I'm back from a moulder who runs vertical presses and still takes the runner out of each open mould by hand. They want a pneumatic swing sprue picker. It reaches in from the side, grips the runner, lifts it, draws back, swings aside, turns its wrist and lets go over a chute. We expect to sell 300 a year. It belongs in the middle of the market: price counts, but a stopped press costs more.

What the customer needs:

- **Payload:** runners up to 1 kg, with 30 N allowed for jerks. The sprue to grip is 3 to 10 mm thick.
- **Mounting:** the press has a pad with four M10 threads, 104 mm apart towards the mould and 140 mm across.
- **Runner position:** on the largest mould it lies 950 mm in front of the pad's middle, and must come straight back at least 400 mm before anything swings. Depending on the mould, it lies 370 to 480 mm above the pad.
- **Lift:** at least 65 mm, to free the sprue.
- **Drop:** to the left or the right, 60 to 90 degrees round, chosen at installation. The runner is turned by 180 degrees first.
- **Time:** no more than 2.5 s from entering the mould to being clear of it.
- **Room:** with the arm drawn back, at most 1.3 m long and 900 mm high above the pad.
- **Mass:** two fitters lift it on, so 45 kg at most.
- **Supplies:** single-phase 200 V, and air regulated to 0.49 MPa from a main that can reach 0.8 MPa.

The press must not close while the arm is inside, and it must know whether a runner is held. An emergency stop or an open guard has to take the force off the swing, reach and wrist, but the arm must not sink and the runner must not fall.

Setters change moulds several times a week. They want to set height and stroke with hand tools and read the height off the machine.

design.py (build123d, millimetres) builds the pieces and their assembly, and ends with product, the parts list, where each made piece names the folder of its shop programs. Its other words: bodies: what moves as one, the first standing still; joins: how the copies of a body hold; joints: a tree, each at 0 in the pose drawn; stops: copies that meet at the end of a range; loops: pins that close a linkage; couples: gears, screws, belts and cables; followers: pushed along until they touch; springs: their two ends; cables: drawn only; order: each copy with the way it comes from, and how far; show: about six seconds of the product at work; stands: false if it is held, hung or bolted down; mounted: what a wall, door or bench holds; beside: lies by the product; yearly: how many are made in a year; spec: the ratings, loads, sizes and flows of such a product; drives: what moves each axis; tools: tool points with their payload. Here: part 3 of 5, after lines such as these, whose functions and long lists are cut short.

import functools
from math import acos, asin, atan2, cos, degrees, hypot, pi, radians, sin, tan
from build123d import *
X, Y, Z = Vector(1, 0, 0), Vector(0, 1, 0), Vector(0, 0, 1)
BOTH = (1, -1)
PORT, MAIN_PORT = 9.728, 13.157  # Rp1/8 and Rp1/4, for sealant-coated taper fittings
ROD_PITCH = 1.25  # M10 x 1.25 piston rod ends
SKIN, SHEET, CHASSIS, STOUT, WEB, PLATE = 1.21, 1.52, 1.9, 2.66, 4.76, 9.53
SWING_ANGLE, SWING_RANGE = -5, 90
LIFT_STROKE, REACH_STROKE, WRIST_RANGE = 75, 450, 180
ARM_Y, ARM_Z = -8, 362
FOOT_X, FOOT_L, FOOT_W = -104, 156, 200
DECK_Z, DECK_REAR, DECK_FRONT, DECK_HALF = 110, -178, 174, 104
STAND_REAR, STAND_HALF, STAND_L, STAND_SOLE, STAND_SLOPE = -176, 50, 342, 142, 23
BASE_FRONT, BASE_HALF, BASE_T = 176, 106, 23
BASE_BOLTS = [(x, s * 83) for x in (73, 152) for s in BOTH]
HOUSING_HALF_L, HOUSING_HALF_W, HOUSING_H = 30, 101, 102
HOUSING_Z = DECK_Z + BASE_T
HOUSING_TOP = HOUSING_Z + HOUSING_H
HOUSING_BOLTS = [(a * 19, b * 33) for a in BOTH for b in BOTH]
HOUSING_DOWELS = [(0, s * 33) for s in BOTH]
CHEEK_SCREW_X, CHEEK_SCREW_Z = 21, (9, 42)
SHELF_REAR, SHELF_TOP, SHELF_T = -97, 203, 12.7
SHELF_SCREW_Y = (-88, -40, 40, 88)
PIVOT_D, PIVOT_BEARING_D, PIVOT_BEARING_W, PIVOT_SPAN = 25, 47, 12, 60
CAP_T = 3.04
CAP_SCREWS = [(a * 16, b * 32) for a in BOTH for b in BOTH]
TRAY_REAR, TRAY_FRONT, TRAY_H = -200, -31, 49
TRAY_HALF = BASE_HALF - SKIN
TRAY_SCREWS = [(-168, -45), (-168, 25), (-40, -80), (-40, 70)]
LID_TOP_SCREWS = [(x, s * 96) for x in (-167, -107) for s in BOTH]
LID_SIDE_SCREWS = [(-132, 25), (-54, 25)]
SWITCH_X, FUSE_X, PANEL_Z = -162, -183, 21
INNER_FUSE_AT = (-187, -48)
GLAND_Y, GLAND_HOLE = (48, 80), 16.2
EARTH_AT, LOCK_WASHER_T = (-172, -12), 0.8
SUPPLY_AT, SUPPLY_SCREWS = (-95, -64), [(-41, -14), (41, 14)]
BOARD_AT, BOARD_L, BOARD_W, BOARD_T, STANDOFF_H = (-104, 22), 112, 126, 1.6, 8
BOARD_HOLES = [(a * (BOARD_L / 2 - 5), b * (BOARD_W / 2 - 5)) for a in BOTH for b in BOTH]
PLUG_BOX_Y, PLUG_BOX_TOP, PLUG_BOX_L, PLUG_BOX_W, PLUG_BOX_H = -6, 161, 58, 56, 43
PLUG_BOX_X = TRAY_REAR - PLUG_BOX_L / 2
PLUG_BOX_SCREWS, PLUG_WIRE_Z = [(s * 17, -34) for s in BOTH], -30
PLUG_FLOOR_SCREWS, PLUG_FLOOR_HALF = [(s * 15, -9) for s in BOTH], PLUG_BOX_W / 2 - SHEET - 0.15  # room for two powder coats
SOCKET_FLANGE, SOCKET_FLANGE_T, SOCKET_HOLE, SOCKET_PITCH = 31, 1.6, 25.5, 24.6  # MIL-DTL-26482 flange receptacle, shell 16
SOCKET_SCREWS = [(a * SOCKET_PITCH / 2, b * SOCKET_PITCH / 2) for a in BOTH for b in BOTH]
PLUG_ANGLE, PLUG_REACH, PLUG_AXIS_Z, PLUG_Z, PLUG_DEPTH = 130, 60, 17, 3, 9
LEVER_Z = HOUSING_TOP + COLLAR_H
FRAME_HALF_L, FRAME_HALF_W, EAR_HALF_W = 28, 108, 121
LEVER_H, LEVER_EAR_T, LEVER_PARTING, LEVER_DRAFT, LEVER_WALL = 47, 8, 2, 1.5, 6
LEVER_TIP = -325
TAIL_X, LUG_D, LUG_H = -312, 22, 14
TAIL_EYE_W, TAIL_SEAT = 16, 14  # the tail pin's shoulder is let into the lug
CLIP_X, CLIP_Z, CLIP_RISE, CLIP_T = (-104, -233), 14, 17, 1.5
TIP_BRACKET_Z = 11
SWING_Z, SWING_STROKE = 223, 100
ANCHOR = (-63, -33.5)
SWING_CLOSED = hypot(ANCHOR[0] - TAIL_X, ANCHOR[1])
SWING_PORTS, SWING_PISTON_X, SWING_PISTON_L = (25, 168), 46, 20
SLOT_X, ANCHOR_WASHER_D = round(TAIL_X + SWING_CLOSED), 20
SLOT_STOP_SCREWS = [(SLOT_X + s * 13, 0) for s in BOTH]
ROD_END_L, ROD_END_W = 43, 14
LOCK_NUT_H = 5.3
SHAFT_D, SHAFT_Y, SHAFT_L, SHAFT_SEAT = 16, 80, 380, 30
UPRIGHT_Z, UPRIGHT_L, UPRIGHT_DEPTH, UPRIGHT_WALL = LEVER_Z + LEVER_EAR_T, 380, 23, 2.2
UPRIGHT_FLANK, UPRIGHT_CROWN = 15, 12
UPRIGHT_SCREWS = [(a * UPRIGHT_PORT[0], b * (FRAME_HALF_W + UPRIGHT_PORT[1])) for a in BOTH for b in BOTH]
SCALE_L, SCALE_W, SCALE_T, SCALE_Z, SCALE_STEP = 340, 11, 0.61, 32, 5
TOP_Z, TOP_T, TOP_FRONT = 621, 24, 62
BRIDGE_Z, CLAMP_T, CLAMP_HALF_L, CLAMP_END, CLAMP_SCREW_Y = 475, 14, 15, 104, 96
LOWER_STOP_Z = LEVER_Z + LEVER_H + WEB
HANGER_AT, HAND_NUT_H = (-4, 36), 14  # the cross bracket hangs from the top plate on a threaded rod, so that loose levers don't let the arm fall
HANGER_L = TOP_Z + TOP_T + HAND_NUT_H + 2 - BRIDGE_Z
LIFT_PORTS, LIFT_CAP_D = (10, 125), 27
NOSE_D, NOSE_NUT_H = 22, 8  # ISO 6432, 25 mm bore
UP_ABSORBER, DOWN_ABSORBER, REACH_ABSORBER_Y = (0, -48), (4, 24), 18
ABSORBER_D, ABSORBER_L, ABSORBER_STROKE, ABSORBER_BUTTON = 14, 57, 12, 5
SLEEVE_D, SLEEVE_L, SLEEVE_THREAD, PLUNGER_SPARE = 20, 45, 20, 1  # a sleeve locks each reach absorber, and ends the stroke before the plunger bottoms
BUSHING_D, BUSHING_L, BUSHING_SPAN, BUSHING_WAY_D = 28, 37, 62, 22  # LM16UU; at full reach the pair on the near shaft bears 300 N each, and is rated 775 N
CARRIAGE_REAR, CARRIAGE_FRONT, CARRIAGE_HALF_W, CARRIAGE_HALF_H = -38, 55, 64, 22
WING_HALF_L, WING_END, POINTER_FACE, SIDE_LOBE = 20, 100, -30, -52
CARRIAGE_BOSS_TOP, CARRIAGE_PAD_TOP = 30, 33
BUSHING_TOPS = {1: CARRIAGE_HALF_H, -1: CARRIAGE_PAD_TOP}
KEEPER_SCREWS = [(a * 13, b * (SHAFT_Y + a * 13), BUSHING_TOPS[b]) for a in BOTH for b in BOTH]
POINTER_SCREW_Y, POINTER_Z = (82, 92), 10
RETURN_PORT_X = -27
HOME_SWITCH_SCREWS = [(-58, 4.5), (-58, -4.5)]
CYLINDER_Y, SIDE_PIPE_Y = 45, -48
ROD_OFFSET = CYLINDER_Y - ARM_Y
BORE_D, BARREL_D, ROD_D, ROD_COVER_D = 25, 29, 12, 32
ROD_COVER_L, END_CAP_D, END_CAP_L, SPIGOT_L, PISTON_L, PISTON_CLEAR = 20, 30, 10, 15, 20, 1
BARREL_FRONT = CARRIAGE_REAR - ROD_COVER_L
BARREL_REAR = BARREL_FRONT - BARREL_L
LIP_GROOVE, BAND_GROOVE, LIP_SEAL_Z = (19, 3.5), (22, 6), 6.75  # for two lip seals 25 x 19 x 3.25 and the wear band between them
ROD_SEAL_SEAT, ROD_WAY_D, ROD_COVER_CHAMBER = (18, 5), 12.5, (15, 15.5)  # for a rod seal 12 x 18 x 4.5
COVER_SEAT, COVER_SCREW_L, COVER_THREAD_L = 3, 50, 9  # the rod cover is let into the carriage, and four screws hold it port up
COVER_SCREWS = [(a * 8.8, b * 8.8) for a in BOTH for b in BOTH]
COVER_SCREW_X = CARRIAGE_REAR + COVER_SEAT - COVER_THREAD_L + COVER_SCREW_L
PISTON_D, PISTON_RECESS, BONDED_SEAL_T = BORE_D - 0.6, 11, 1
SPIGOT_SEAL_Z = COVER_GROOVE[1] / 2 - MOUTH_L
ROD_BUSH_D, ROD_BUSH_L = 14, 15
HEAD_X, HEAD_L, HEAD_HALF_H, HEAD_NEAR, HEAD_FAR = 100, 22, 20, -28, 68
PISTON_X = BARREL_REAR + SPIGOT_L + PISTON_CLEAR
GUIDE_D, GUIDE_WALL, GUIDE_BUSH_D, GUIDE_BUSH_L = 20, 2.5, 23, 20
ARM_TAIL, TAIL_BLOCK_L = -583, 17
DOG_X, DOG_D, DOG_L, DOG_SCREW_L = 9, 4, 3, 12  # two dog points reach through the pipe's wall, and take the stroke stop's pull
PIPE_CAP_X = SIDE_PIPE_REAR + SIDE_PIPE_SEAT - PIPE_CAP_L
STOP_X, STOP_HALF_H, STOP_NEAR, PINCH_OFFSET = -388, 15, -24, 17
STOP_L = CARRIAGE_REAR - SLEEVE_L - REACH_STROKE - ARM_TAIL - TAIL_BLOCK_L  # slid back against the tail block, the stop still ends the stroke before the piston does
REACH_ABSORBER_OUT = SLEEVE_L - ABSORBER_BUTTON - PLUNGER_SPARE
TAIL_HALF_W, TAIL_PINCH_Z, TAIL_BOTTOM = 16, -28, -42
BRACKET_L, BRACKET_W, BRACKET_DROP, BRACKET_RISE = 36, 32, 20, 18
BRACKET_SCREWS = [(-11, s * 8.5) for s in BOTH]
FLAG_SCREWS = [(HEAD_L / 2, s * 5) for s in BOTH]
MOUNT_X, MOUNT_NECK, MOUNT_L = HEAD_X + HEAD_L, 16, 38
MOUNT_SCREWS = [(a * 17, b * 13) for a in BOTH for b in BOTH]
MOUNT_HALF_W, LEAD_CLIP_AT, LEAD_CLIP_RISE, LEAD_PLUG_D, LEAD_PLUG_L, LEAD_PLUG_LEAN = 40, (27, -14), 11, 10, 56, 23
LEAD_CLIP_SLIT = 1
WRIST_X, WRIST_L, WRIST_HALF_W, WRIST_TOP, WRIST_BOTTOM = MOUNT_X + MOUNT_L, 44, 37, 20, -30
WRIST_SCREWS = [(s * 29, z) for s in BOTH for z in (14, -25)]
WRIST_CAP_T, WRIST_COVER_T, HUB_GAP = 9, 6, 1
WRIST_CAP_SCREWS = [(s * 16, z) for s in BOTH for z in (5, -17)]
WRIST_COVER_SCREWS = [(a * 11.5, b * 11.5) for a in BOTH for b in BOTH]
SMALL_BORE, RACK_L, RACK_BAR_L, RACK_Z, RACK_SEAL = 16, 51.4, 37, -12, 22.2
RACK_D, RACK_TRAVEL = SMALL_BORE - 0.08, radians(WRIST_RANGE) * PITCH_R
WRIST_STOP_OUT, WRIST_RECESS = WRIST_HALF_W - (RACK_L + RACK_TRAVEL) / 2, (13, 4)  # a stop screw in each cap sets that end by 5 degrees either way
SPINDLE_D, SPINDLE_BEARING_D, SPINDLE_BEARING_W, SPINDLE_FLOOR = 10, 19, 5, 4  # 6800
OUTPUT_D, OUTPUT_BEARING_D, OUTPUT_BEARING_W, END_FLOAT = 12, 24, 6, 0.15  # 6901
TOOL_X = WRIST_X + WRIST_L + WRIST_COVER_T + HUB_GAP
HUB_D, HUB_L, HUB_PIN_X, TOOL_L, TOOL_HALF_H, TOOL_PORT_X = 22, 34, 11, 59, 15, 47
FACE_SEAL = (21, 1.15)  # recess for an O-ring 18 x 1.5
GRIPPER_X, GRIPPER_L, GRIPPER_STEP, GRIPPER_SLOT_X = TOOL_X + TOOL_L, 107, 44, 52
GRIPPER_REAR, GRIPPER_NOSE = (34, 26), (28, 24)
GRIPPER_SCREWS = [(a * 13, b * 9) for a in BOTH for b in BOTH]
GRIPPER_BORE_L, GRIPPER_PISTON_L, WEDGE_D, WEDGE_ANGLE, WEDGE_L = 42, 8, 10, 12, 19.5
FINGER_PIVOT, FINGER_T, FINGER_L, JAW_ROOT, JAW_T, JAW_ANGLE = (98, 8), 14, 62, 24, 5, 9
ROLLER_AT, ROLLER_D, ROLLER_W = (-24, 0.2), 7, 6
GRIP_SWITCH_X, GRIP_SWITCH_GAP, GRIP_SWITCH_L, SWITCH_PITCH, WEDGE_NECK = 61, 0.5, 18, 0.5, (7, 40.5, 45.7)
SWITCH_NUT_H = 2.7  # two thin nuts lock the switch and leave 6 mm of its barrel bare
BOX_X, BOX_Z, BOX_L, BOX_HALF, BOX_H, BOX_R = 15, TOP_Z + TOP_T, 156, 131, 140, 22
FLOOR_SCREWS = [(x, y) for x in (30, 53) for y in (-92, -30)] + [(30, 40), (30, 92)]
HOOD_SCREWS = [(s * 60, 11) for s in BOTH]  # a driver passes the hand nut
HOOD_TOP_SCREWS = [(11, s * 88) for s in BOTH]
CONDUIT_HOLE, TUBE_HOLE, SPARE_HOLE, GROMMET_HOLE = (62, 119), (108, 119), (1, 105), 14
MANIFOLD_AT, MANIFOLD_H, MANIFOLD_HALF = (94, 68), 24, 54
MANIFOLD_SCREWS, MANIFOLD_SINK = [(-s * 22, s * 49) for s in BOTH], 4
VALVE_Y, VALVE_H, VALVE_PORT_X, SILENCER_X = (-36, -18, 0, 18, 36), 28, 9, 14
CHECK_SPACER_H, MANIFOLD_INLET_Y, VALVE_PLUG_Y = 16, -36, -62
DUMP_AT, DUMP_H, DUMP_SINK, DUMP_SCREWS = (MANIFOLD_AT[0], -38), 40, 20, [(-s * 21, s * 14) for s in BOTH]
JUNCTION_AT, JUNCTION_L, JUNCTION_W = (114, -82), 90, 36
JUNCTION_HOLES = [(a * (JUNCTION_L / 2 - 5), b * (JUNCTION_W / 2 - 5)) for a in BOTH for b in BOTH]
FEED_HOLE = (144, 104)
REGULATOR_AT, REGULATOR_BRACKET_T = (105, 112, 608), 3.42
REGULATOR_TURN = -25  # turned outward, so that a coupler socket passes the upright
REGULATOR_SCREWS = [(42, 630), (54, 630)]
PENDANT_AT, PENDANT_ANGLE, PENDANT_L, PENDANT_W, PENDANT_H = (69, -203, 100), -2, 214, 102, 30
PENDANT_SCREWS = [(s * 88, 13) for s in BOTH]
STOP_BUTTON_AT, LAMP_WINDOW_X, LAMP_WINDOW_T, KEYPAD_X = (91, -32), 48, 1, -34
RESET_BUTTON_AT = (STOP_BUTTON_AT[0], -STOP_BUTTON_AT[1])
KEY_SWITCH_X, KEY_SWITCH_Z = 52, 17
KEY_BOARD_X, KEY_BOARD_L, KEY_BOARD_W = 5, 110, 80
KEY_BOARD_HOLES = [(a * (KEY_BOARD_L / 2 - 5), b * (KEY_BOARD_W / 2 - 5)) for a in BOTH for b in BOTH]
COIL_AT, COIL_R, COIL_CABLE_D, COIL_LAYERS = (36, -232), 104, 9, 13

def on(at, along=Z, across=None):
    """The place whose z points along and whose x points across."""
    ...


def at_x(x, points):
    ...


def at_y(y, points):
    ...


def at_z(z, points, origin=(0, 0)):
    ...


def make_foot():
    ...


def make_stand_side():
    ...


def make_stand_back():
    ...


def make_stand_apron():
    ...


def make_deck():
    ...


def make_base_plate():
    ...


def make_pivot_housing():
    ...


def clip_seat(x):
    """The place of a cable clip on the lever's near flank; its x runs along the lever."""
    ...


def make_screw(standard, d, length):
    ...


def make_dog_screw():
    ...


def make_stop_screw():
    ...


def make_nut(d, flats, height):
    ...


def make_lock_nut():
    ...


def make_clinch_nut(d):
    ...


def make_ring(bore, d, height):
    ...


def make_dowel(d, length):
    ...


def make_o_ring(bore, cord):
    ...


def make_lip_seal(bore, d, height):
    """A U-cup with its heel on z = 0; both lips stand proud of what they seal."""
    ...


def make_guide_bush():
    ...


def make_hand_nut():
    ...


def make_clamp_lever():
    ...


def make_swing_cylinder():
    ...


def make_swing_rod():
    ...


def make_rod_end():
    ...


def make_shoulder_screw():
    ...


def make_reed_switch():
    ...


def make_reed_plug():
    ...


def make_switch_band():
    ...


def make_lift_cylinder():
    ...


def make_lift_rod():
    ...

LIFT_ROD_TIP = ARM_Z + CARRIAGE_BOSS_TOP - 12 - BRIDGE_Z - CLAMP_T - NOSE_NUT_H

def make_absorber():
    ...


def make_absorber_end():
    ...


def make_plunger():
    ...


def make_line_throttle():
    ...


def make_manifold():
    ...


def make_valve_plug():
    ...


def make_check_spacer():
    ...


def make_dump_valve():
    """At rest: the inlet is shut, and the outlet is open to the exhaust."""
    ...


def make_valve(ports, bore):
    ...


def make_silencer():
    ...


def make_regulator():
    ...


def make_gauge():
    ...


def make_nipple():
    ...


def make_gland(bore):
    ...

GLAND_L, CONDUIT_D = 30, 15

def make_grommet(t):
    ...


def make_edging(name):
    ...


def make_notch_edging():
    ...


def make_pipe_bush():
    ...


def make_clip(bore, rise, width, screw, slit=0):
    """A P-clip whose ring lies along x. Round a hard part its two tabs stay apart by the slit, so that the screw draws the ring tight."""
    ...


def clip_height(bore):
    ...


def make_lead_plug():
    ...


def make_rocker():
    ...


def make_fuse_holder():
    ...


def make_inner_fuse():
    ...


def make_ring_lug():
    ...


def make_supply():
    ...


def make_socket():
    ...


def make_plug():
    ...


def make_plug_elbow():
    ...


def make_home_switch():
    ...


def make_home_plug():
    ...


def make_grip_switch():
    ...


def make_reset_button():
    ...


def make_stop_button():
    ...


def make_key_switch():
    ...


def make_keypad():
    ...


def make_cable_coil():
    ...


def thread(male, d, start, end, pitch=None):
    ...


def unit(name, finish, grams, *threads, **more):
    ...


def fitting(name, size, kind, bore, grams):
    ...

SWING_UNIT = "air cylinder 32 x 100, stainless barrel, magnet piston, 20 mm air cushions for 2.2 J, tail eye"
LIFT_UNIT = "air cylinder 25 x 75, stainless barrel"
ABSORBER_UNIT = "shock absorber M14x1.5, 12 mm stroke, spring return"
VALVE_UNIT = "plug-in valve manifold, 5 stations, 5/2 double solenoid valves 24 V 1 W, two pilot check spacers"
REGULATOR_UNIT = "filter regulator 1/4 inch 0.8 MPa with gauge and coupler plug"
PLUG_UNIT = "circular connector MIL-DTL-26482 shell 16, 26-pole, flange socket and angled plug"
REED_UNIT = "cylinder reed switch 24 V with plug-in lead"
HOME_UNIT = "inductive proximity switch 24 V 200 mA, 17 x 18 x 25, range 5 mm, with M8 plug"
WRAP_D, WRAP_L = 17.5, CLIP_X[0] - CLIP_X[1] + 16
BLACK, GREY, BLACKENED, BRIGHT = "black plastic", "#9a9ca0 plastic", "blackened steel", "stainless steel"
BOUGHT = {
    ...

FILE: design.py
    "Ball bushing": ((make_ring, SHAFT_D + 0.03, BUSHING_D, BUSHING_L), unit("linear ball bushing LM16UU", "steel", 69)),
    "Guide bush": ((make_guide_bush,), unit("flanged PTFE-lined bronze bush 20 x 23 x 21.5", "bronze", 19, material="phosphor bronze")),
    "Rod bush": ((make_ring, ROD_D + 0.08, ROD_BUSH_D + 0.05, ROD_BUSH_L), unit("PTFE-lined bronze bush 12 x 14 x 15", "bronze", 5, material="phosphor bronze")),
    "Sealing washer": ((make_ring, 6.7, 10, BONDED_SEAL_T), unit("bonded sealing washer M6, steel with an NBR lip", "zinc steel", 0.3)),
    "Piston seal": ((make_lip_seal, LIP_GROOVE[0], BORE_D, 3.25), unit("pneumatic piston lip seal 25 x 19 x 3.25, greased for life", "black rubber", 1, material="rubber NBR")),
    "Rod seal": ((make_lip_seal, ROD_D, ROD_SEAL_SEAT[0], 4.5), unit("pneumatic rod lip seal with wiper 12 x 18 x 4.5, greased for life", "black rubber", 1, material="rubber NBR")),
    "Wear band": ((make_ring, BAND_GROOVE[0], BORE_D - 0.05, BAND_GROOVE[1] - 0.2), unit("split PTFE piston guide ring 25 x 22 x 5.8", "brown plastic", 1.5, material="PTFE", flexible=True)),
    "Dog screw": ((make_dog_screw,), unit("dog point set screw ISO 4028 M6x12", BLACKENED, 1.7, thread(True, 6, 0, DOG_L - DOG_SCREW_L))),
    "Stop screw": ((make_stop_screw,), unit("stop screw M6x18 with urethane tip", BLACKENED, 3, thread(True, 6, 18, 3))),
    "Sealing nut": ((make_nut, 6, 10, 5), unit("sealing nut M6 with a polyamide ring", "zinc steel", 2, thread(False, 6, 0, 5))),
    "Switch nut": ((make_nut, 5, 8, SWITCH_NUT_H), {"bought": "ISO4035 M5x0.5"}),
    "Roller": ((make_ring, 3.04, ROLLER_D, ROLLER_W), unit("hardened roller 3 x 7 x 6", "steel", 1.5)),
    "Dowel 6x20": ((make_dowel, 6, 20), {"bought": "ISO2338 6x20"}),
    "Finger pin": ((make_dowel, 4, GRIPPER_NOSE[1]), {"bought": "ISO2338 4x24"}),
    "Roller pin": ((make_dowel, 3, FINGER_T), {"bought": "ISO2338 3x14"}),
    "Spring pin": ((make_ring, 1.8, 3, 20), unit("spring pin ISO 8752 3x20", BLACKENED, 0.7)),
    "Nut M10": ((make_nut, 10, 16, 8.4), {"bought": "ISO4032 M10"}),
    "Lock nut M8": ((make_lock_nut,), unit("thin lock nut M8 with a locking friction ring", BLACKENED, 3.5, thread(False, 8, 0, LOCK_NUT_H))),
    "Rod nut": ((make_nut, 10, 16, 5), {"bought": "ISO4035 M10x1.25"}),
    "Nose nut": ((make_nut, NOSE_D, 27, NOSE_NUT_H), unit("cylinder locknut M22x1.5", "zinc steel", 16, thread(False, NOSE_D, 0, NOSE_NUT_H))),
    "Absorber nut": ((make_nut, ABSORBER_D, 19, 6), unit("absorber locknut M14x1.5", BLACKENED, 8, thread(False, ABSORBER_D, 0, 6))),
    "Panel nut M16": ((make_nut, 16, 19, 4), unit("panel nut M16x1.5", BLACK, 1, thread(False, 16, 0, 4))),
    "Panel nut M12": ((make_nut, 12, 15, 3), unit("panel nut M12x1", BLACK, 1, thread(False, 12, 0, 3, 1))),
    "Panel nut M30": ((make_nut, 30, 36, 6), unit("panel nut M30x1.5", BLACK, 4, thread(False, 30, 0, 6))),
    "Washer M10": ((make_ring, 10.5, ANCHOR_WASHER_D, 2), {"bought": "ISO7089 M10"}),
    "Keeper washer": ((make_ring, 4.3, 12, 1), unit("large washer ISO 7093 M4", BLACKENED, 0.8)),
    "Washer M8": ((make_ring, 8.4, 16, 1.6), {"bought": "ISO7089 M8"}),
    "Earth stud": ((make_dowel, 4, 12), {"bought": "STUD M4x12"}),
    "Lock washer": ((make_ring, 4.3, 8, LOCK_WASHER_T), unit("toothed lock washer DIN 6798 M4", "zinc steel", 0.2)),
    "Earth lug": ((make_ring_lug,), unit("crimp ring lug M4 for the earth wire", "tin", 0.7, material="copper")),
    "Earth nut": ((make_nut, 4, 7, 3.2), {"bought": "ISO4032 M4"}),
    "Standoff": ((make_ring, 3, 4.2, STANDOFF_H), {"bought": "STANDOFF M3x8"}),
    "Hanger rod": ((make_dowel, 10, HANGER_L), unit(f"threaded rod M10x{HANGER_L}", "zinc steel", 90, thread(True, 10, 0, HANGER_L))),
    "Hand nut": ((make_hand_nut,), unit("knurled nut M10, 24 x 14", BLACKENED, 32, thread(False, 10, 0, HAND_NUT_H))),
    "Clamp lever": ((make_clamp_lever,), unit("adjustable clamp lever screw M6x28", "black paint", 36, thread(True, 6, 0, -28))),
    "Swing cylinder": ((make_swing_cylinder,), unit(SWING_UNIT, BRIGHT, 340, *[thread(False, PORT, (x, 18.5, 0), (x, 10.5, 0)) for x in SWING_PORTS])),
    "Swing rod": ((make_swing_rod,), unit(SWING_UNIT, "chrome", 180, thread(True, 10, *[(SWING_CLOSED - ROD_END_L + x, 0, 0) for x in (-9, 16)], ROD_PITCH))),
    "Rod end": ((make_rod_end,), unit("spherical rod end 10 mm, M10x1.25", BLACKENED, 75, thread(False, 10, (-ROD_END_L, 0, 0), (20 - ROD_END_L, 0, 0), ROD_PITCH))),
    "Tail pin": ((make_shoulder_screw,), unit("shoulder screw ISO 7379 10x30 M8", BLACKENED, 33, thread(True, 8, -TAIL_EYE_W - TAIL_SEAT, -TAIL_EYE_W - TAIL_SEAT - 13))),
    "Reed switch": ((make_reed_switch,), unit(REED_UNIT, BLACK, 8)),
    "Reed plug": ((make_reed_plug,), unit(REED_UNIT, BLACK, 2)),
    "Switch band": ((make_switch_band,), unit("stainless band clip for a 32 mm cylinder", BRIGHT, 4, flexible=True)),
    "Lift cylinder": ((make_lift_cylinder,), unit(LIFT_UNIT, BRIGHT, 210, thread(True, NOSE_D, 0, -CLAMP_T - NOSE_NUT_H), *[thread(False, PORT, (-LIFT_CAP_D / 2, 0, z), (-6.5, 0, z)) for z in LIFT_PORTS])),
    "Lift rod": ((make_lift_rod,), unit(LIFT_UNIT, "chrome", 100, thread(True, 10, LIFT_ROD_TIP + 22, LIFT_ROD_TIP, ROD_PITCH))),
    "Absorber": ((make_absorber,), unit(ABSORBER_UNIT, BLACKENED, 50, thread(True, ABSORBER_D, 0, -ABSORBER_L))),
    "Absorber end": ((make_absorber_end,), unit(ABSORBER_UNIT, "#d8501e plastic", 2)),
    "Plunger": ((make_plunger,), unit(ABSORBER_UNIT, BLACKENED, 8)),
    "Speed controller": fitting("speed controller, elbow, R1/8", PORT, "throttle", 6, 16),
    "Lift speed controller": fitting("speed controller, elbow, R1/8", PORT, "throttle", 4, 16),
    "Elbow": fitting("push-in elbow R1/8", PORT, "elbow", 6, 10),
    "Feed elbow": fitting("push-in elbow R1/4", MAIN_PORT, "elbow", 6, 16),
    "Straight fitting": fitting("push-in fitting R1/8", PORT, "straight", 6, 8),
    "Small speed controller": fitting("speed controller, elbow, M5 with gasket", 5, "throttle", 4, 7),
    "Small elbow": fitting("push-in elbow M5 with gasket", 5, "elbow", 4, 4),
    "Line throttle": ((make_line_throttle,), unit("in-line speed controller for 6 mm tube", BLACK, 14)),
    "Manifold": ((make_manifold,), unit(VALVE_UNIT, "aluminium", 330, thread(False, PORT, *[(x, MANIFOLD_INLET_Y, MANIFOLD_H / 2) for x in (-28, -20)]),
                                        *[thread(False, PORT, *[(s * SILENCER_X, MANIFOLD_HALF - y, MANIFOLD_H / 2) for y in (0, 9)]) for s in BOTH])),
    "Swing valve": ((make_valve, 2, 6), unit(VALVE_UNIT, "light grey plastic", 105)),
    "Reach valve": ((make_valve, 2, 6), unit(VALVE_UNIT, "light grey plastic", 105)),
    "Valve": ((make_valve, 2, 4), unit(VALVE_UNIT, "light grey plastic", 105)),
    "Gripper valve": ((make_valve, 1, 4), unit(VALVE_UNIT, "light grey plastic", 100)),
    "Check spacer": ((make_check_spacer,), unit(VALVE_UNIT, "aluminium", 45)),
    "Valve plug": ((make_valve_plug,), unit(VALVE_UNIT, BLACK, 20)),
    "Dump valve": ((make_dump_valve,), unit("soft-start and exhaust valve 3/2, normally closed, solenoid 24 V 1 W with plug, 1/8 ports", "aluminium", 250,
                                            *[thread(False, PORT, *[(s * x, 0, MANIFOLD_H / 2) for x in (28, 20)]) for s in BOTH], thread(False, PORT, *[(SILENCER_X, 0, DUMP_H - z) for z in (0, 9)]))),
    "Silencer": ((make_silencer,), unit("exhaust silencer R1/8", "white plastic", 5, thread(True, PORT, 0, -7))),
    "Regulator": ((make_regulator,), unit(REGULATOR_UNIT, BLACK, 260, thread(True, 30, 0, 10), thread(False, MAIN_PORT, (25, 0, -28), (13, 0, -28)))),
    "Gauge": ((make_gauge,), unit(REGULATOR_UNIT, "white plastic", 20)),
    "Nipple": ((make_nipple,), unit(REGULATOR_UNIT, "brass", 35)),
    "Cable gland": ((make_gland, 9), unit("cable gland M16x1.5", BLACK, 9, thread(True, 16, 0, -9))),
    "Conduit gland": ((make_gland, CONDUIT_D), unit("conduit gland M16x1.5", BLACK, 8, thread(True, 16, 0, -9))),
    "Grommet": ((make_grommet, SKIN), unit("grommet 9 x 14 x 1.2", "black rubber", 1, material="rubber")),
    "Floor grommet": ((make_grommet, STOUT), unit("grommet 9 x 14 x 2.5", "black rubber", 1, material="rubber")),
    "Tray grommet": ((make_grommet, CHASSIS + SHEET), unit("grommet 9 x 14 x 3.5", "black rubber", 1, material="rubber")),
    "Upper edging": ((make_edging, "upper"), unit("grommet edging strip, 165 mm", "#e8e2c8 plastic", 3, material="TPE")),
    "Lower edging": ((make_edging, "lower"), unit("grommet edging strip, 190 mm", "#e8e2c8 plastic", 3, material="TPE")),
    "Notch edging": ((make_notch_edging,), unit("grommet edging strip, 50 mm", BLACK, 1, material="TPE")),
    "Pipe bush": ((make_pipe_bush,), unit("ribbed nylon cable bush for a 15 mm bore", BLACK, 1, material="PA6")),
    "Cable clip": ((make_clip, WRAP_D, CLIP_RISE, 12, 4), unit("nylon P-clip 17 mm", "white plastic", 2)),
    "Lead clip": ((make_clip, LEAD_PLUG_D, LEAD_CLIP_RISE, 9, 3, LEAD_CLIP_SLIT), unit("nylon P-clip 10 mm", BLACK, 1)),
    "Lead plug": ((make_lead_plug,), unit("M8 cable plug and socket, 3-pole, keyed", BLACK, 12)),
    "Spiral wrap": ((make_ring, WRAP_D - 1.6, WRAP_D, WRAP_L), unit("spiral cable wrap, polyethylene", BLACK, 6, material="LDPE", flexible=True)),
    "Power switch": ((make_rocker,), unit("double-pole rocker switch 250 V 6 A, 19 x 13, with insulated tab sleeves", BLACK, 6)),
    "Fuse holder": ((make_fuse_holder,), unit("panel fuse holder with fuse 5x20 250 V 1 A", BLACK, 8, thread(True, 12, 0, -12, 1))),
    "Inner fuse": ((make_inner_fuse,), unit("covered chassis fuse holder with fuse 5x20 250 V 1 A", BLACK, 7)),
    "Power supply": ((make_supply,), unit("potted power supply 100-240 V to 24 V 30 W, covered screw terminals", BLACK, 120)),
    "Socket": ((make_socket,), unit(PLUG_UNIT, "zinc", 25)),
    "Plug": ((make_plug,), unit(PLUG_UNIT, "zinc", 55)),
    "Plug elbow": ((make_plug_elbow,), unit(PLUG_UNIT, BLACK, 12)),
    "Home switch": ((make_home_switch,), unit(HOME_UNIT, BLACK, 25)),
    "Home plug": ((make_home_plug,), unit(HOME_UNIT, BLACK, 6)),
    "Grip switch": ((make_grip_switch,), unit("inductive proximity switch 24 V M5x0.5, range 0.8 mm", BRIGHT, 3, thread(True, 5, 0, GRIP_SWITCH_L, SWITCH_PITCH))),
    "Stop button": ((make_stop_button,), unit("emergency stop button 16 mm, 2 NC, 24 V 3 A", "#e01e3c plastic", 18, thread(True, 16, 0, -10))),
    "Reset button": ((make_reset_button,), unit("metal push button 12 mm, 1 NO, 24 V 1 A", BRIGHT, 8, thread(True, 12, 0, -10, 1))),
    "Key switch": ((make_key_switch,), unit("miniature key switch 12 mm, 24 V, for manual or automatic", "brass", 12, thread(True, 12, 0, -8, 1))),
    "Cable coil": ((make_cable_coil,), unit("control cable 9 mm, 9 m, coiled", GREY, 750, material="PVC")),
    "Keypad": ((make_keypad,), unit("membrane keypad 4 x 5, self-adhesive", "white plastic", 12, material="PET")),
}


# Places
FRAME = Rot(0, 0, SWING_ANGLE)
BASE = Pos(0, 0, DECK_Z)
LEVER = FRAME * Pos(0, 0, LEVER_Z)
TOP = FRAME * Pos(0, 0, TOP_Z)
BOX = FRAME * Pos(0, 0, BOX_Z)
HOOD = BOX * Pos(BOX_X, 0, 0)
MANIFOLD = BOX * Pos(*MANIFOLD_AT, STOUT)
DUMP = BOX * Pos(*DUMP_AT, STOUT)
JUNCTION = BOX * Pos(*JUNCTION_AT, STANDOFF_H)
REGULATOR_BRACKET = FRAME * Pos(*REGULATOR_AT)
REGULATOR = REGULATOR_BRACKET * Rot(0, 0, REGULATOR_TURN)
FAR_UPRIGHT = FRAME * Pos(0, FRAME_HALF_W, UPRIGHT_Z)
NEAR_UPRIGHT = Rot(0, 0, 180) * FAR_UPRIGHT
BRIDGE_TOP = FRAME * Pos(0, 0, BRIDGE_Z + CLAMP_T)
LIFT_CYLINDER = BRIDGE_TOP * Pos(0, 0, NOSE_NUT_H)
CARRIAGE = FRAME * Pos(0, 0, ARM_Z)
ARM = CARRIAGE * Pos(0, ARM_Y, 0)
CYLINDER = CARRIAGE * Pos(0, CYLINDER_Y, 0)
ROD_COVER = CYLINDER * on((BARREL_FRONT, 0, 0), X, Z)
END_CAP = CYLINDER * on((BARREL_REAR, 0, 0), -X, Z)
PISTON = CYLINDER * on((PISTON_X, 0, 0), X)
SLEEVES = [CARRIAGE * on((x, REACH_ABSORBER_Y, 0), way) for x, way in ((CARRIAGE_REAR, -X), (CARRIAGE_FRONT, X))]
HEAD = ARM * Pos(HEAD_X, 0, 0)
WRIST = ARM * Pos(WRIST_X, 0, 0)
WRIST_CAPS = [WRIST * on((WRIST_L / 2, s * WRIST_HALF_W, 0), Y * s, X * -s) for s in BOTH]
RACK = WRIST * on((WRIST_L / 2, -RACK_TRAVEL / 2, RACK_Z), Y, -X)
LEAD_CLIP = ARM * Pos(MOUNT_X, 0, 0) * on(at_y(-MOUNT_HALF_W, [LEAD_CLIP_AT])[0], -Y, Z.rotate(Axis.Y, -LEAD_PLUG_LEAN))
TOOL = ARM * Pos(TOOL_X, 0, 0)
GRIPPER = ARM * Pos(GRIPPER_X, 0, 0)
FINGERS = [GRIPPER * Rot(roll, 0, 0) * Pos(*FINGER_PIVOT) * Rot(0, 0, JAW_ANGLE) for roll in (0, 180)]
TIP_BRACKET = LEVER * on((LEVER_TIP, 0, TIP_BRACKET_Z), -X, -Z)
TAIL_BRACKET = ARM * on((ARM_TAIL, 0, 0), -X, -Y)
PLUG_BOX = Pos(PLUG_BOX_X, PLUG_BOX_Y, PLUG_BOX_TOP)
PLUG = PLUG_BOX * Pos(0, 0, PLUG_Z) * Rot(0, 0, PLUG_ANGLE)
BOARD = BASE * Pos(*BOARD_AT, STANDOFF_H)
PENDANT = Pos(*PENDANT_AT) * Rot(0, 0, PENDANT_ANGLE)
PENDANT_TOP = PENDANT * Pos(0, 0, PENDANT_H)
KEY_BOARD = PENDANT * Pos(KEY_BOARD_X, 0, STANDOFF_H)
FACET = Vector(FRAME_HALF_L - UPRIGHT_CROWN, UPRIGHT_DEPTH - UPRIGHT_FLANK).normalized()
SCALE = FAR_UPRIGHT * on(Vector(-FRAME_HALF_L, UPRIGHT_FLANK, SCALE_Z) + FACET * (SCALE_W + 2), (-FACET.Y, FACET.X, 0), -FACET)


def spot(place, *at):
    return (place * Pos(*at or (0, 0, 0))).position


def heading(place, way=Z):
    return spot(place, *way) - place.position


AHEAD, LEFT = heading(FRAME, X), heading(FRAME, Y)
SWING_TAIL, SWING_EYE = spot(FRAME, TAIL_X, 0, SWING_Z), Vector(*ANCHOR, SWING_Z)
SWING_CYLINDER = on(SWING_TAIL, Z, SWING_EYE - SWING_TAIL)
SWING_OUT = (SWING_EYE - SWING_TAIL).length - SWING_CLOSED
ROD_END = SWING_CYLINDER * Pos(SWING_CLOSED + SWING_OUT, 0, 0)

BODIES = {
    "base": [],
    "frame": ["Pivot shaft-1", "Pivot spacer-1", "End washer-1", "Lever-1", "Conduit bracket-1", "Lift shaft-1", "Lift shaft-2", "Upright-1", "Duct upright-1", "Scale-1",
              "Top plate-1", "Valve floor-1", "Back panel-1", "Hood-1", "Near hood side-1", "Far hood side-1", "Regulator bracket-1", "Junction board-1"],
    "cross bracket": ["Cross bracket-1"],
    "lower stop": ["Lower stop-1"],
    "carriage": ["Carriage-1", "Bushing spacer-1", "Stop sleeve-1", "Stop sleeve-2", "Pointer-1", "Barrel-1", "Rod cover-1", "End cap-1", "Side pipe-1", "Pipe cap-1"],
    "arm": ["Piston-1", "Piston rod-1", "Guide pipe-1", "Head block-1", "Flag-1", "Tail block-1", "Conduit bracket-2", "Wrist mount-1", "Wrist body-1", "Wrist cap-1", "Wrist cap-2", "Wrist cover-1"],
    "stroke stop": ["Stroke stop-1"],
    "rack": ["Rack piston-1", "Wrist piston-1"],
    "hand": ["Pinion-1", "Tool block-1", "Gripper body-1", "Return spring-1", "Jaw spring-1"],
    "wedge": ["Wedge piston-1"],
    "left jaw": ["Finger-1"],
    "right jaw": ["Finger-2"],
}
PLACES = {}


def fit(name, body, *places):
    """Places copies of a bought part on a body, and gives their names."""
    known = PLACES.setdefault(name, [])
    names = [f"{name}-{len(known) + k + 1}" for k in range(len(places))]
    known += places
    BODIES.setdefault(body, []).extend(names)
    return names


def place_of(copy):
    name, _, number = copy.rpartition("-")
    return PLACES[name][int(number) - 1]

def screws(kind, d, length, body, place, points, out=Z):
    standard = {"Cap": "ISO4762", "Button": "ISO7380", "Set": "ISO4026"}[kind]
    name = f"{kind} screw M{d}x{length}"
    patch = " with thread lock patch DIN 267-28" * (kind == "Button")  # these clamp thin sheet; a polyamide patch still locks after a cover has been off
    BOUGHT[name] = (make_screw, standard, d, length), {"bought": f"{standard} M{d}x{length}{patch}", "finish": "zinc steel" if kind == "Button" else BLACKENED}
    return fit(name, body, *[place * on(at, out) for at in points])


CLINCHED = []


def clinch_nuts(d, sheet, body, place, points, out):
    """Self-clinching nuts on the back of a sheet."""
    BOUGHT[f"Clinch nut M{d}"] = (make_clinch_nut, d), {"bought": f"CLINCH M{d}"}
    names = fit(f"Clinch nut M{d}", body, *[place * on(at, out) for at in points])
    CLINCHED.extend([name, sheet, "press"] for name in names)
    return names


def earthed_screws(points, out):
    """Cover screws on toothed washers, which bite through the coat and earth the cover."""
    return fit("Lock washer", "base", *[BASE * on(at, out) for at in points]), screws("Button", 4, 8, "base", BASE, [Vector(at) + out * LOCK_WASHER_T for at in points], out)


def through_panel(name, body, place, t, nut="Panel nut M16"):
    """A part on a panel's face, and its nut behind the panel."""
    return fit(name, body, place) + fit(nut, body, place * on((0, 0, -t), -Z))


def bearing(name, inner, outer, place):
    return fit(f"{name} inner ring", inner, place) + fit(f"{name} outer ring", outer, place)


def o_ring(bore, cord, body, *places):
    name = f"O-ring {bore}x{cord}"
    BOUGHT[name] = (make_o_ring, bore, cord), {"bought": f"ORING {bore}x{cord}", "material": "rubber NBR"}
    return fit(name, body, *places)


ABSORBERS = []


def absorber(name, body, place, struck_by, out):
    """A shock absorber whose plunger stands so far out."""
    case = fit("Absorber", body, place) + fit("Absorber end", body, place)
    plunger = fit("Plunger", name, place * Pos(0, 0, out))
    ABSORBERS.append(dict(name=name, on=body, place=place, case=case[0], plunger=plunger[0], struck_by=struck_by, range=[-out, ABSORBER_STROKE - out]))
    return case + plunger


def copies(name):
    make, *sizes = BOUGHT[name][0]
    return [place * make(*sizes) for place in PLACES[name]]


# Bought parts of the base
base_bolts = screws("Cap", 6, 25, "base", BASE, at_z(BASE_T - 7, BASE_BOLTS))
housing_dowels = fit("Dowel 6x20", "base", *[Pos(x, y, HOUSING_Z - 12) for x, y in HOUSING_DOWELS])
housing_bolts = screws("Cap", 8, 30, "base", BASE, at_z(9, HOUSING_BOLTS), -Z)
cheek_screws = [screws("Button", 5, 16, "base", BASE, [(a * CHEEK_SCREW_X, s * (HOUSING_HALF_W + WEB), z) for a in BOTH for z in CHEEK_SCREW_Z], Y * s) for s in BOTH]
shelf_screws = screws("Cap", 6, 65, "base", Pos(), [(HOUSING_HALF_L - 7, y, SHELF_TOP - SHELF_T / 2) for y in SHELF_SCREW_Y], X)
pivot_bearings = [bearing("Pivot", "frame", "base", Pos(0, 0, HOUSING_TOP - PIVOT_BEARING_W - z)) for z in (0, PIVOT_SPAN)]
pivot_nut = fit("Bearing nut", "frame", on((0, 0, HOUSING_TOP - PIVOT_BEARING_W - PIVOT_SPAN), -Z))
cap_screws = screws("Button", 4, 12, "base", Pos(), at_z(HOUSING_TOP + CAP_T, CAP_SCREWS))
anchor_nut = fit("Washer M10", "base", on((*ANCHOR, SHELF_TOP - SHELF_T), -Z)) + fit("Nut M10", "base", on((*ANCHOR, SHELF_TOP - SHELF_T - 2), -Z))
slot_stop_screws = screws("Button", 4, 8, "base", Pos(), at_z(SHELF_TOP - SHELF_T - CHASSIS, SLOT_STOP_SCREWS), -Z)
tray_screws = screws("Button", 4, 10, "base", BASE, at_z(CHASSIS, TRAY_SCREWS))
tray_standoffs = fit("Standoff", "base", *[BASE * Pos(*at) for at in at_z(0, BOARD_HOLES, BOARD_AT)])
board_screws = screws("Button", 3, 6, "base", BOARD, at_z(BOARD_T, BOARD_HOLES))
supply = fit("Power supply", "base", BASE * Pos(*SUPPLY_AT, CHASSIS))
supply_screws = screws("Button", 3, 8, "base", place_of(supply[0]), at_z(4.2, SUPPLY_SCREWS))
earth_stud = fit("Earth stud", "base", BASE * Pos(*EARTH_AT))
earth_stack = [fit(name, "base", BASE * Pos(*EARTH_AT, CHASSIS + k * LOCK_WASHER_T))[0] for k, name in enumerate(("Lock washer", "Earth lug", "Earth nut"))]
power_switch = fit("Power switch", "base", BASE * on((SWITCH_X, -TRAY_HALF, PANEL_Z), -Y, Z))
fuse = through_panel("Fuse holder", "base", BASE * on((FUSE_X, -TRAY_HALF, PANEL_Z), -Y), CHASSIS, "Panel nut M12")
inner_fuse = fit("Inner fuse", "base", BASE * Pos(*INNER_FUSE_AT, CHASSIS))
inner_fuse_screw = screws("Button", 3, 8, "base", place_of(inner_fuse[0]), [(0, 0, 3)])
pendant_gland, press_gland = [through_panel("Cable gland", "base", BASE * on((TRAY_REAR, y, PANEL_Z), -X), CHASSIS) for y in GLAND_Y]
tray_grommet = fit("Tray grommet", "base", PLUG_BOX * on((PLUG_BOX_L / 2 + CHASSIS, 0, PLUG_WIRE_Z), X))
socket = fit("Socket", "base", PLUG_BOX)
plug = fit("Plug", "base", PLUG) + fit("Plug elbow", "base", PLUG)
socket_screws = screws("Button", 3, 6, "base", PLUG_BOX, at_z(SOCKET_FLANGE_T, SOCKET_SCREWS))
plug_floor_screws = [screws("Button", 3, 6, "base", PLUG_BOX, at_y(s * PLUG_BOX_W / 2, PLUG_FLOOR_SCREWS), Y * s) for s in BOTH]
plug_box_screws = screws("Button", 3, 6, "base", PLUG_BOX, at_x(PLUG_BOX_L / 2 + CHASSIS, PLUG_BOX_SCREWS), X)
lid_screws, side_cover_screws = earthed_screws(at_z(TRAY_H, LID_TOP_SCREWS), Z), earthed_screws(at_y(BASE_HALF, LID_SIDE_SCREWS), Y)
tray_nuts = [
    clinch_nuts(4, "Tray-1", "base", BASE, at_z(TRAY_H - SKIN - CHASSIS, LID_TOP_SCREWS), -Z), clinch_nuts(4, "Tray-1", "base", BASE, at_y(TRAY_HALF - CHASSIS, LID_SIDE_SCREWS), -Y),
    clinch_nuts(3, "Tray-1", "base", BASE, at_z(0, SUPPLY_SCREWS, SUPPLY_AT) + at_z(0, [INNER_FUSE_AT]), -Z),
]
plug_box_nuts = [clinch_nuts(3, "Plug box-1", "base", PLUG_BOX, points, way) for points, way in ((at_x(PLUG_BOX_L / 2 - SHEET, PLUG_BOX_SCREWS), -X), (at_z(-SHEET, SOCKET_SCREWS), -Z))]
plug_floor_nuts = [clinch_nuts(3, "Plug box floor-1", "base", PLUG_BOX, at_y(s * (PLUG_FLOOR_HALF - SKIN), PLUG_FLOOR_SCREWS), Y * -s) for s in BOTH]

# Of the swing drive and the column
pivot_screw = screws("Button", 8, 20, "frame", LEVER, [(0, 0, LEVER_H + WEB)])
swing_unit = fit("Swing cylinder", "swing barrel", SWING_CYLINDER) + fit("Swing rod", "swing rod", SWING_CYLINDER * Pos(SWING_OUT, 0, 0))
swing_rod_nut = fit("Rod nut", "swing rod", ROD_END * on((-ROD_END_L - 5, 0, 0), X))
rod_end = fit("Rod end", "swing rod", ROD_END)
eye_nut = fit("Washer M8", "base", Pos(*ANCHOR, SWING_Z + ROD_END_W / 2 + 0.05)) + fit("Lock nut M8", "base", Pos(*ANCHOR, SWING_Z + ROD_END_W / 2 + 1.65))
tail_pin = fit("Tail pin", "frame", LEVER * on((TAIL_X, 0, -LUG_H - TAIL_EYE_W), -Z))
swing_throttles = fit("Speed controller", "swing barrel", *[SWING_CYLINDER * on((x, 18.5, 0), Y, -X) for x in SWING_PORTS])
reed_switches = fit("Reed switch", "swing barrel", *[SWING_CYLINDER * on((SWING_PISTON_X + x, 0, 0), -X, Vector(0, -0.77, 0.64)) for x in (0, SWING_STROKE)])
reed_plugs = fit("Reed plug", "swing barrel", *map(place_of, reed_switches))
switch_bands = fit("Switch band", "swing barrel", *map(place_of, reed_switches))
tip_bracket_screws = screws("Button", 3, 8, "frame", TIP_BRACKET, at_z(STOUT, BRACKET_SCREWS))
tip_gland = through_panel("Conduit gland", "frame", TIP_BRACKET * Pos(0, 0, BRACKET_L), STOUT)
clips = fit("Cable clip", "frame", *[LEVER * clip_seat(x).location for x in CLIP_X])
clip_screws = [name for clip in clips for name in screws("Button", 4, 10, "frame", place_of(clip), [(0, 0, 2 * CLIP_T)])]
wrap = fit("Spiral wrap", "frame", place_of(clips[0]) * on((7, CLIP_RISE, clip_height(WRAP_D)), -X))
shaft_foot_screws = screws("Set", 6, 20, "frame", LEVER, [(FRAME_HALF_L, s * SHAFT_Y, LEVER_H - SHAFT_SEAT / 2) for s in BOTH], X)
shaft_head_screws = screws("Set", 6, 20, "frame", TOP, [(-FRAME_HALF_L, s * SHAFT_Y, 8) for s in BOTH], -X)
upright_screws = [screws("Button", 5, 20, "frame", LEVER, at_z(0, UPRIGHT_SCREWS), -Z), screws("Cap", 5, 20, "frame", TOP, at_z(TOP_T - 5.5, UPRIGHT_SCREWS))]
edgings = fit("Upper edging", "frame", NEAR_UPRIGHT) + fit("Lower edging", "frame", NEAR_UPRIGHT)

# Of the lift
lift_unit = fit("Lift cylinder", "cross bracket", LIFT_CYLINDER) + fit("Lift rod", "carriage", LIFT_CYLINDER)
lift_rod_nut = fit("Rod nut", "carriage", CARRIAGE * on((0, 0, CARRIAGE_BOSS_TOP + 5), -Z))
nose_nut = fit("Nose nut", "cross bracket", BRIDGE_TOP * Rot(0, 0, 90))
# The nut goes with the rod here; the setter runs it down to the top plate at each height
hanger_rod, hand_nut = fit("Hanger rod", "cross bracket", FRAME * Pos(*HANGER_AT, BRIDGE_Z)), fit("Hand nut", "cross bracket", TOP * Pos(*HANGER_AT, TOP_T))
lift_throttles = fit("Lift speed controller", "cross bracket", *[LIFT_CYLINDER * on((-LIFT_CAP_D / 2, 0, z), -X, way) for z, way in zip(LIFT_PORTS, (Z, Y))])
bracket_levers = fit("Clamp lever", "cross bracket", *[FRAME * on((-CLAMP_HALF_L, s * CLAMP_SCREW_Y, BRIDGE_Z + CLAMP_T / 2), -X, way) for s, way in zip(BOTH, (Vector(0, 0.9, 0.4), Z))])
stop_lever = fit("Clamp lever", "lower stop", FRAME * on((-CLAMP_HALF_L, CLAMP_SCREW_Y, LOWER_STOP_Z + CLAMP_T / 2), -X, Vector(0, 0.7, -0.7)))
bushings = fit("Ball bushing", "carriage", *[CARRIAGE * Pos(0, s * SHAFT_Y, BUSHING_TOPS[s] - BUSHING_L - span) for s, span in ((1, 0), (-1, BUSHING_SPAN), (-1, 0))])
keepers = fit("Keeper washer", "carriage", *[CARRIAGE * Pos(*at) for at in KEEPER_SCREWS])
keeper_screws = screws("Button", 4, 10, "carriage", CARRIAGE * Pos(0, 0, 1), KEEPER_SCREWS)
pointer_screws = screws("Button", 3, 8, "carriage", CARRIAGE, [(POINTER_FACE - STOUT, y, POINTER_Z) for y in POINTER_SCREW_Y], -X)
up_absorber = absorber("up plunger", "cross bracket", CARRIAGE * on((*UP_ABSORBER, CARRIAGE_HALF_H + LIFT_STROKE + ABSORBER_BUTTON), -Z), "Carriage-1", ABSORBER_STROKE)
down_absorber = absorber("down plunger", "carriage", FRAME * on((*DOWN_ABSORBER, LOWER_STOP_Z + CLAMP_T + ABSORBER_BUTTON), -Z), "Lower stop-1", 0)
up_nut, down_nut = fit("Absorber nut", "cross bracket", BRIDGE_TOP * Pos(*UP_ABSORBER)), fit("Absorber nut", "carriage", CARRIAGE * on((*DOWN_ABSORBER, -CARRIAGE_HALF_H), -Z))

# Of the arm
out_absorber = absorber("out plunger", "carriage", SLEEVES[0] * Pos(0, 0, REACH_ABSORBER_OUT), "Stroke stop-1", ABSORBER_STROKE)
home_absorber = absorber("home plunger", "carriage", SLEEVES[1] * Pos(0, 0, REACH_ABSORBER_OUT), "Head block-1", PLUNGER_SPARE)
guide_bushes = fit("Guide bush", "carriage", ARM * on((CARRIAGE_REAR, 0, 0), -X), ARM * on((CARRIAGE_FRONT, 0, 0), X))
guide_bushes += fit("Rod bush", "carriage", CYLINDER * on((CARRIAGE_FRONT - ROD_BUSH_L, 0, 0), X))
cover_seals = o_ring(24, 1.5, "carriage", *[place * Pos(0, 0, SPIGOT_SEAL_Z) for place in (ROD_COVER, END_CAP)])
cover_screws = screws("Cap", 4, COVER_SCREW_L, "carriage", CYLINDER, at_x(COVER_SCREW_X, COVER_SCREWS), X)
piston_seals = fit("Piston seal", "arm", *[PISTON * on((0, 0, PISTON_L / 2 + s * (LIP_SEAL_Z - LIP_GROOVE[1] / 2)), Z * s) for s in BOTH])
wear_band = fit("Wear band", "arm", PISTON * Pos(0, 0, (PISTON_L - BAND_GROOVE[1]) / 2 + 0.1))
rod_seal = fit("Rod seal", "carriage", ROD_COVER * on((0, 0, ROD_COVER_L + COVER_SEAT), -Z))
screw_seal = fit("Sealing washer", "arm", PISTON * on((0, 0, PISTON_RECESS), -Z))
piston_screw = screws("Cap", 6, 16, "arm", PISTON, [(0, 0, PISTON_RECESS - BONDED_SEAL_T)], -Z)
rod_screw = screws("Cap", 6, 25, "arm", HEAD, [(HEAD_L, ROD_OFFSET, 0)], X)
guide_screws = fit("Dog screw", "arm", *[HEAD * on((DOG_X, 0, s * (GUIDE_D / 2 + DOG_SCREW_L - DOG_L)), Z * s) for s in BOTH])
flag_screws = screws("Button", 3, 8, "arm", HEAD, at_y(HEAD_NEAR - STOUT, FLAG_SCREWS), -Y)
tail_screw = screws("Cap", 5, 30, "arm", ARM, [(ARM_TAIL + TAIL_BLOCK_L / 2, -TAIL_HALF_W, TAIL_PINCH_Z)], -Y)
stop_screw = screws("Cap", 5, 30, "stroke stop", ARM, [(STOP_X + STOP_L / 2, -PINCH_OFFSET, STOP_HALF_H)])
tail_bracket_screws = screws("Button", 3, 8, "arm", TAIL_BRACKET, at_z(STOUT, BRACKET_SCREWS))
pipe_bushes = fit("Pipe bush", "arm", ARM * on((MOUNT_X, 0, 0), X), TAIL_BRACKET * Pos(0, 0, STOUT))
tail_gland = through_panel("Conduit gland", "arm", TAIL_BRACKET * Pos(0, 0, BRACKET_L), STOUT)
tail_elbow = fit("Elbow", "carriage", END_CAP * Pos(0, 0, END_CAP_L) * Rot(0, 0, 25))
return_elbow = fit("Elbow", "carriage", CARRIAGE * on((RETURN_PORT_X, SIDE_PIPE_Y, CARRIAGE_HALF_H), Z, Vector(-0.2, 1, 0)))
reach_throttle = fit("Speed controller", "carriage", CYLINDER * on((BARREL_FRONT + ROD_COVER_L / 2, 0, ROD_COVER_D / 2), Z, Vector(0.2, -1, 0)))
pipe_fitting = fit("Straight fitting", "carriage", CARRIAGE * on((PIPE_CAP_X, SIDE_PIPE_Y, 0), -X))
home_switch = fit("Home switch", "carriage", CARRIAGE * on((CARRIAGE_FRONT, 0, 0), X))
home_plug = fit("Home plug", "carriage", place_of(home_switch[0]))
home_switch_screws = screws("Cap", 3, 25, "carriage", CARRIAGE, at_x(CARRIAGE_FRONT + 18, HOME_SWITCH_SCREWS), X)

# Of the wrist and the gripper
mount_screws = screws("Cap", 4, 25, "arm", HEAD, at_x(5, MOUNT_SCREWS), -X)
wrist_screws = screws("Cap", 4, 50, "arm", WRIST, at_x(WRIST_L - 4.5, WRIST_SCREWS), X)
wrist_bearings = [bearing(name, "hand", "arm", WRIST * on((x, 0, 0), X)) for name, x in (("Wrist", SPINDLE_FLOOR), ("Output", WRIST_L - OUTPUT_BEARING_W))]
wrist_cover_screws = screws("Button", 3, 10, "arm", WRIST, at_x(WRIST_L + WRIST_COVER_T - 2, WRIST_COVER_SCREWS), X)
rack_seals = o_ring(12, 2, "rack", *[RACK * on((0, 0, s * RACK_SEAL), Z * s) for s in BOTH])
wrist_cap_seals = o_ring(18, 1.5, "arm", *[place * Pos(0, RACK_Z, -FACE_SEAL[1] / 2) for place in WRIST_CAPS])
wrist_cap_screws = [screws("Cap", 3, 12, "arm", place, at_z(WRIST_CAP_T - 4, WRIST_CAP_SCREWS)) for place in WRIST_CAPS]
wrist_stops = fit("Stop screw", "arm", *[place * Pos(0, RACK_Z, -WRIST_STOP_OUT) for place in WRIST_CAPS])
wrist_stop_nuts = fit("Sealing nut", "arm", *[place * Pos(0, RACK_Z, WRIST_CAP_T) for place in WRIST_CAPS])
wrist_throttles = fit("Small speed controller", "arm", *[place * on((0, WRIST_BOTTOM, WRIST_CAP_T / 2), -Y, Vector(s, 0, -0.6)) for s, place in zip(BOTH, WRIST_CAPS)])
hub_pin = fit("Spring pin", "hand", TOOL * on((HUB_PIN_X, -10, 0), Y))
gripper_screws = screws("Cap", 3, 30, "hand", TOOL, at_x(HUB_L, GRIPPER_SCREWS), -X)
gripper_seal = o_ring(18, 1.5, "hand", GRIPPER * on((FACE_SEAL[1] / 2, 0, 0), -X))
wedge_seal = o_ring(12, 2, "wedge", GRIPPER * on((GRIPPER_PISTON_L / 2, 0, 0), -X))
gripper_elbow = fit("Small elbow", "hand", TOOL * on((TOOL_PORT_X, 0, -TOOL_HALF_H), -Z, Y))
finger_pins = fit("Finger pin", "hand", *[GRIPPER * Pos(FINGER_PIVOT[0], s * FINGER_PIVOT[1], -GRIPPER_NOSE[1] / 2) for s in BOTH])
JAWS = ("left jaw", "right jaw")
rollers = [fit("Roller", jaw, place * Pos(*ROLLER_AT, -ROLLER_W / 2))[0] for jaw, place in zip(JAWS, FINGERS)]
roller_pins = [fit("Roller pin", jaw, place * Pos(*ROLLER_AT, -FINGER_T / 2))[0] for jaw, place in zip(JAWS, FINGERS)]
grip_switch = fit("Grip switch", "hand", GRIPPER * on((GRIP_SWITCH_X, 0, -WEDGE_D / 2 - GRIP_SWITCH_GAP), -Z))
grip_switch_nuts = fit("Switch nut", "hand", *[GRIPPER * on((GRIP_SWITCH_X, 0, -GRIPPER_NOSE[1] / 2 - z), -Z) for z in (0, SWITCH_NUT_H)])
lead_plug = fit("Lead plug", "arm", LEAD_CLIP * on((-5, LEAD_CLIP_RISE, clip_height(LEAD_PLUG_D)), X))
lead_clip, lead_clip_screw = fit("Lead clip", "arm", LEAD_CLIP), screws("Button", 3, 10, "arm", LEAD_CLIP, [(0, 0, 2 * CLIP_T + LEAD_CLIP_SLIT)])

# Of the valve box and the pendant
floor_screws = screws("Button", 5, 12, "frame", BOX, at_z(STOUT, FLOOR_SCREWS))
floor_grommet = fit("Floor grommet", "frame", BOX * Pos(*FEED_HOLE, STOUT))
manifold = fit("Manifold", "frame", MANIFOLD) + fit("Valve plug", "frame", MANIFOLD * Pos(0, VALVE_PLUG_Y, MANIFOLD_H))
CHECKED = VALVE_Y[1::2]  # the lift's and the gripper's stations
check_spacers = fit("Check spacer", "frame", *[MANIFOLD * Pos(0, y, MANIFOLD_H) for y in CHECKED])
swing_valve, lift_valve, wrist_valve, grip_valve, reach_valve = valves = [
    fit(name, "frame", MANIFOLD * Pos(0, y, MANIFOLD_H + CHECK_SPACER_H * (y in CHECKED)))[0] for name, y in zip(("Swing valve", "Valve", "Valve", "Gripper valve", "Reach valve"), VALVE_Y)
]
manifold_screws = screws("Cap", 4, 25, "frame", MANIFOLD, at_z(MANIFOLD_H - MANIFOLD_SINK, MANIFOLD_SCREWS))
silencers = fit("Silencer", "frame", *[MANIFOLD * on((s * SILENCER_X, MANIFOLD_HALF, MANIFOLD_H / 2), Y) for s in BOTH])
feed_elbow = fit("Feed elbow", "frame", REGULATOR * on((25, 0, -28), X, Z))
manifold_elbow = fit("Elbow", "frame", MANIFOLD * on((-28, MANIFOLD_INLET_Y, MANIFOLD_H / 2), -X, -Y))
dump_valve, dump_silencer = fit("Dump valve", "frame", DUMP), fit("Silencer", "frame", DUMP * Pos(SILENCER_X, 0, DUMP_H))
dump_elbows = fit("Elbow", "frame", *[DUMP * on((s * 28, 0, MANIFOLD_H / 2), X * s, Y) for s in BOTH])
dump_screws = screws("Cap", 4, 25, "frame", DUMP, at_z(DUMP_H - DUMP_SINK, DUMP_SCREWS))
junction_standoffs = fit("Standoff", "frame", *[JUNCTION * Pos(*at) for at in at_z(-STANDOFF_H, JUNCTION_HOLES)])
junction_screws = screws("Button", 3, 6, "frame", JUNCTION, at_z(BOARD_T, JUNCTION_HOLES))
regulator = fit("Regulator", "frame", REGULATOR) + fit("Gauge", "frame", REGULATOR * on((0, 25, -28), Y)) + fit("Nipple", "frame", REGULATOR * on((-25, 0, -28), -X))
regulator_nut = fit("Panel nut M30", "frame", REGULATOR * Pos(0, 0, REGULATOR_BRACKET_T))
regulator_screws = screws("Button", 5, 12, "frame", FRAME, at_y(FRAME_HALF_W + REGULATOR_BRACKET_T, REGULATOR_SCREWS), Y)
panel_screws, hood_screws = [screws("Button", 4, 8, "frame", HOOD, at_x(x, HOOD_SCREWS), way) for x, way in ((0, -X), (BOX_L, X))]
hood_top_screws = screws("Button", 4, 6, "frame", HOOD, at_z(BOX_H, HOOD_TOP_SCREWS))
panel_nuts = clinch_nuts(4, "Back panel-1", "frame", HOOD, at_z(BOX_H - 2 * SKIN, HOOD_TOP_SCREWS), -Z)
floor_nuts = [
    *[clinch_nuts(4, "Valve floor-1", "frame", HOOD, at_x(x, HOOD_SCREWS), way) for x, way in ((SKIN + STOUT, X), (BOX_L - SKIN - STOUT, -X))],
    clinch_nuts(4, "Valve floor-1", "frame", BOX, at_z(0, MANIFOLD_SCREWS, MANIFOLD_AT) + at_z(0, DUMP_SCREWS, DUMP_AT), -Z),
]
notch_edging = fit("Notch edging", "frame", HOOD)
hood_gland = through_panel("Conduit gland", "frame", HOOD * on((0, *CONDUIT_HOLE), -X), SKIN)
grommets = fit("Grommet", "frame", *[HOOD * on((0, *at), -X) for at in (TUBE_HOLE, SPARE_HOLE)])
pendant_standoffs = fit("Standoff", "base", *[KEY_BOARD * Pos(*at) for at in at_z(-STANDOFF_H, KEY_BOARD_HOLES)])
key_board_screws = screws("Button", 3, 6, "base", KEY_BOARD, at_z(BOARD_T, KEY_BOARD_HOLES))
pendant_screws = [screws("Button", 3, 6, "base", PENDANT, at_y(s * PENDANT_W / 2, PENDANT_SCREWS), Y * s) for s in BOTH]
pendant_nuts = [clinch_nuts(3, "Pendant back-1", "base", PENDANT, at_y(s * (PENDANT_W / 2 - SKIN - SHEET), PENDANT_SCREWS), Y * -s) for s in BOTH]
stop_button = through_panel("Stop button", "base", PENDANT_TOP * Pos(*STOP_BUTTON_AT), SKIN)
reset_button = through_panel("Reset button", "base", PENDANT_TOP * Pos(*RESET_BUTTON_AT), SKIN, "Panel nut M12")
key_switch = through_panel("Key switch", "base", PENDANT * on((KEY_SWITCH_X, -PENDANT_W / 2, KEY_SWITCH_Z), -Y), SKIN, "Panel nut M12")
case_gland = through_panel("Cable gland", "base", PENDANT * on((-PENDANT_L / 2, 0, PENDANT_H / 2), -X), SKIN)
keypad = fit("Keypad", "base", PENDANT_TOP * Pos(KEYPAD_X, 0, 0))
cable_coil = fit("Cable coil", "base", Pos(*COIL_AT))
line_throttle = fit("Line throttle", "carriage", FRAME * on((-420, 62, 432), (-0.8, 0.48, 0.36), Vector(0.6, 1, 0)))

if __name__ == "__main__":
    assembly = Compound(children=[
        Pos(FOOT_X, 0, 0) * make_foot(),  # Foot-1
        *[on((STAND_REAR, y, PLATE), -Y) * make_stand_side() for y in (STAND_HALF, WEB - STAND_HALF)],  # Stand side
        on((STAND_REAR + 5, 0, PLATE), X) * make_stand_back(),  # Stand back-1
        Pos(STAND_REAR + STAND_SOLE, 0, PLATE) * Rot(0, -STAND_SLOPE, 0) * Pos(0, 0, 5) * make_stand_apron(),  # Stand apron-1
        Pos(0, 0, DECK_Z - PLATE) * make_deck(),  # Deck-1
        BASE * make_base_plate(),  # Base plate-1
        Pos(0, 0, HOUSING_Z) * make_pivot_housing(),  # Pivot housing-1
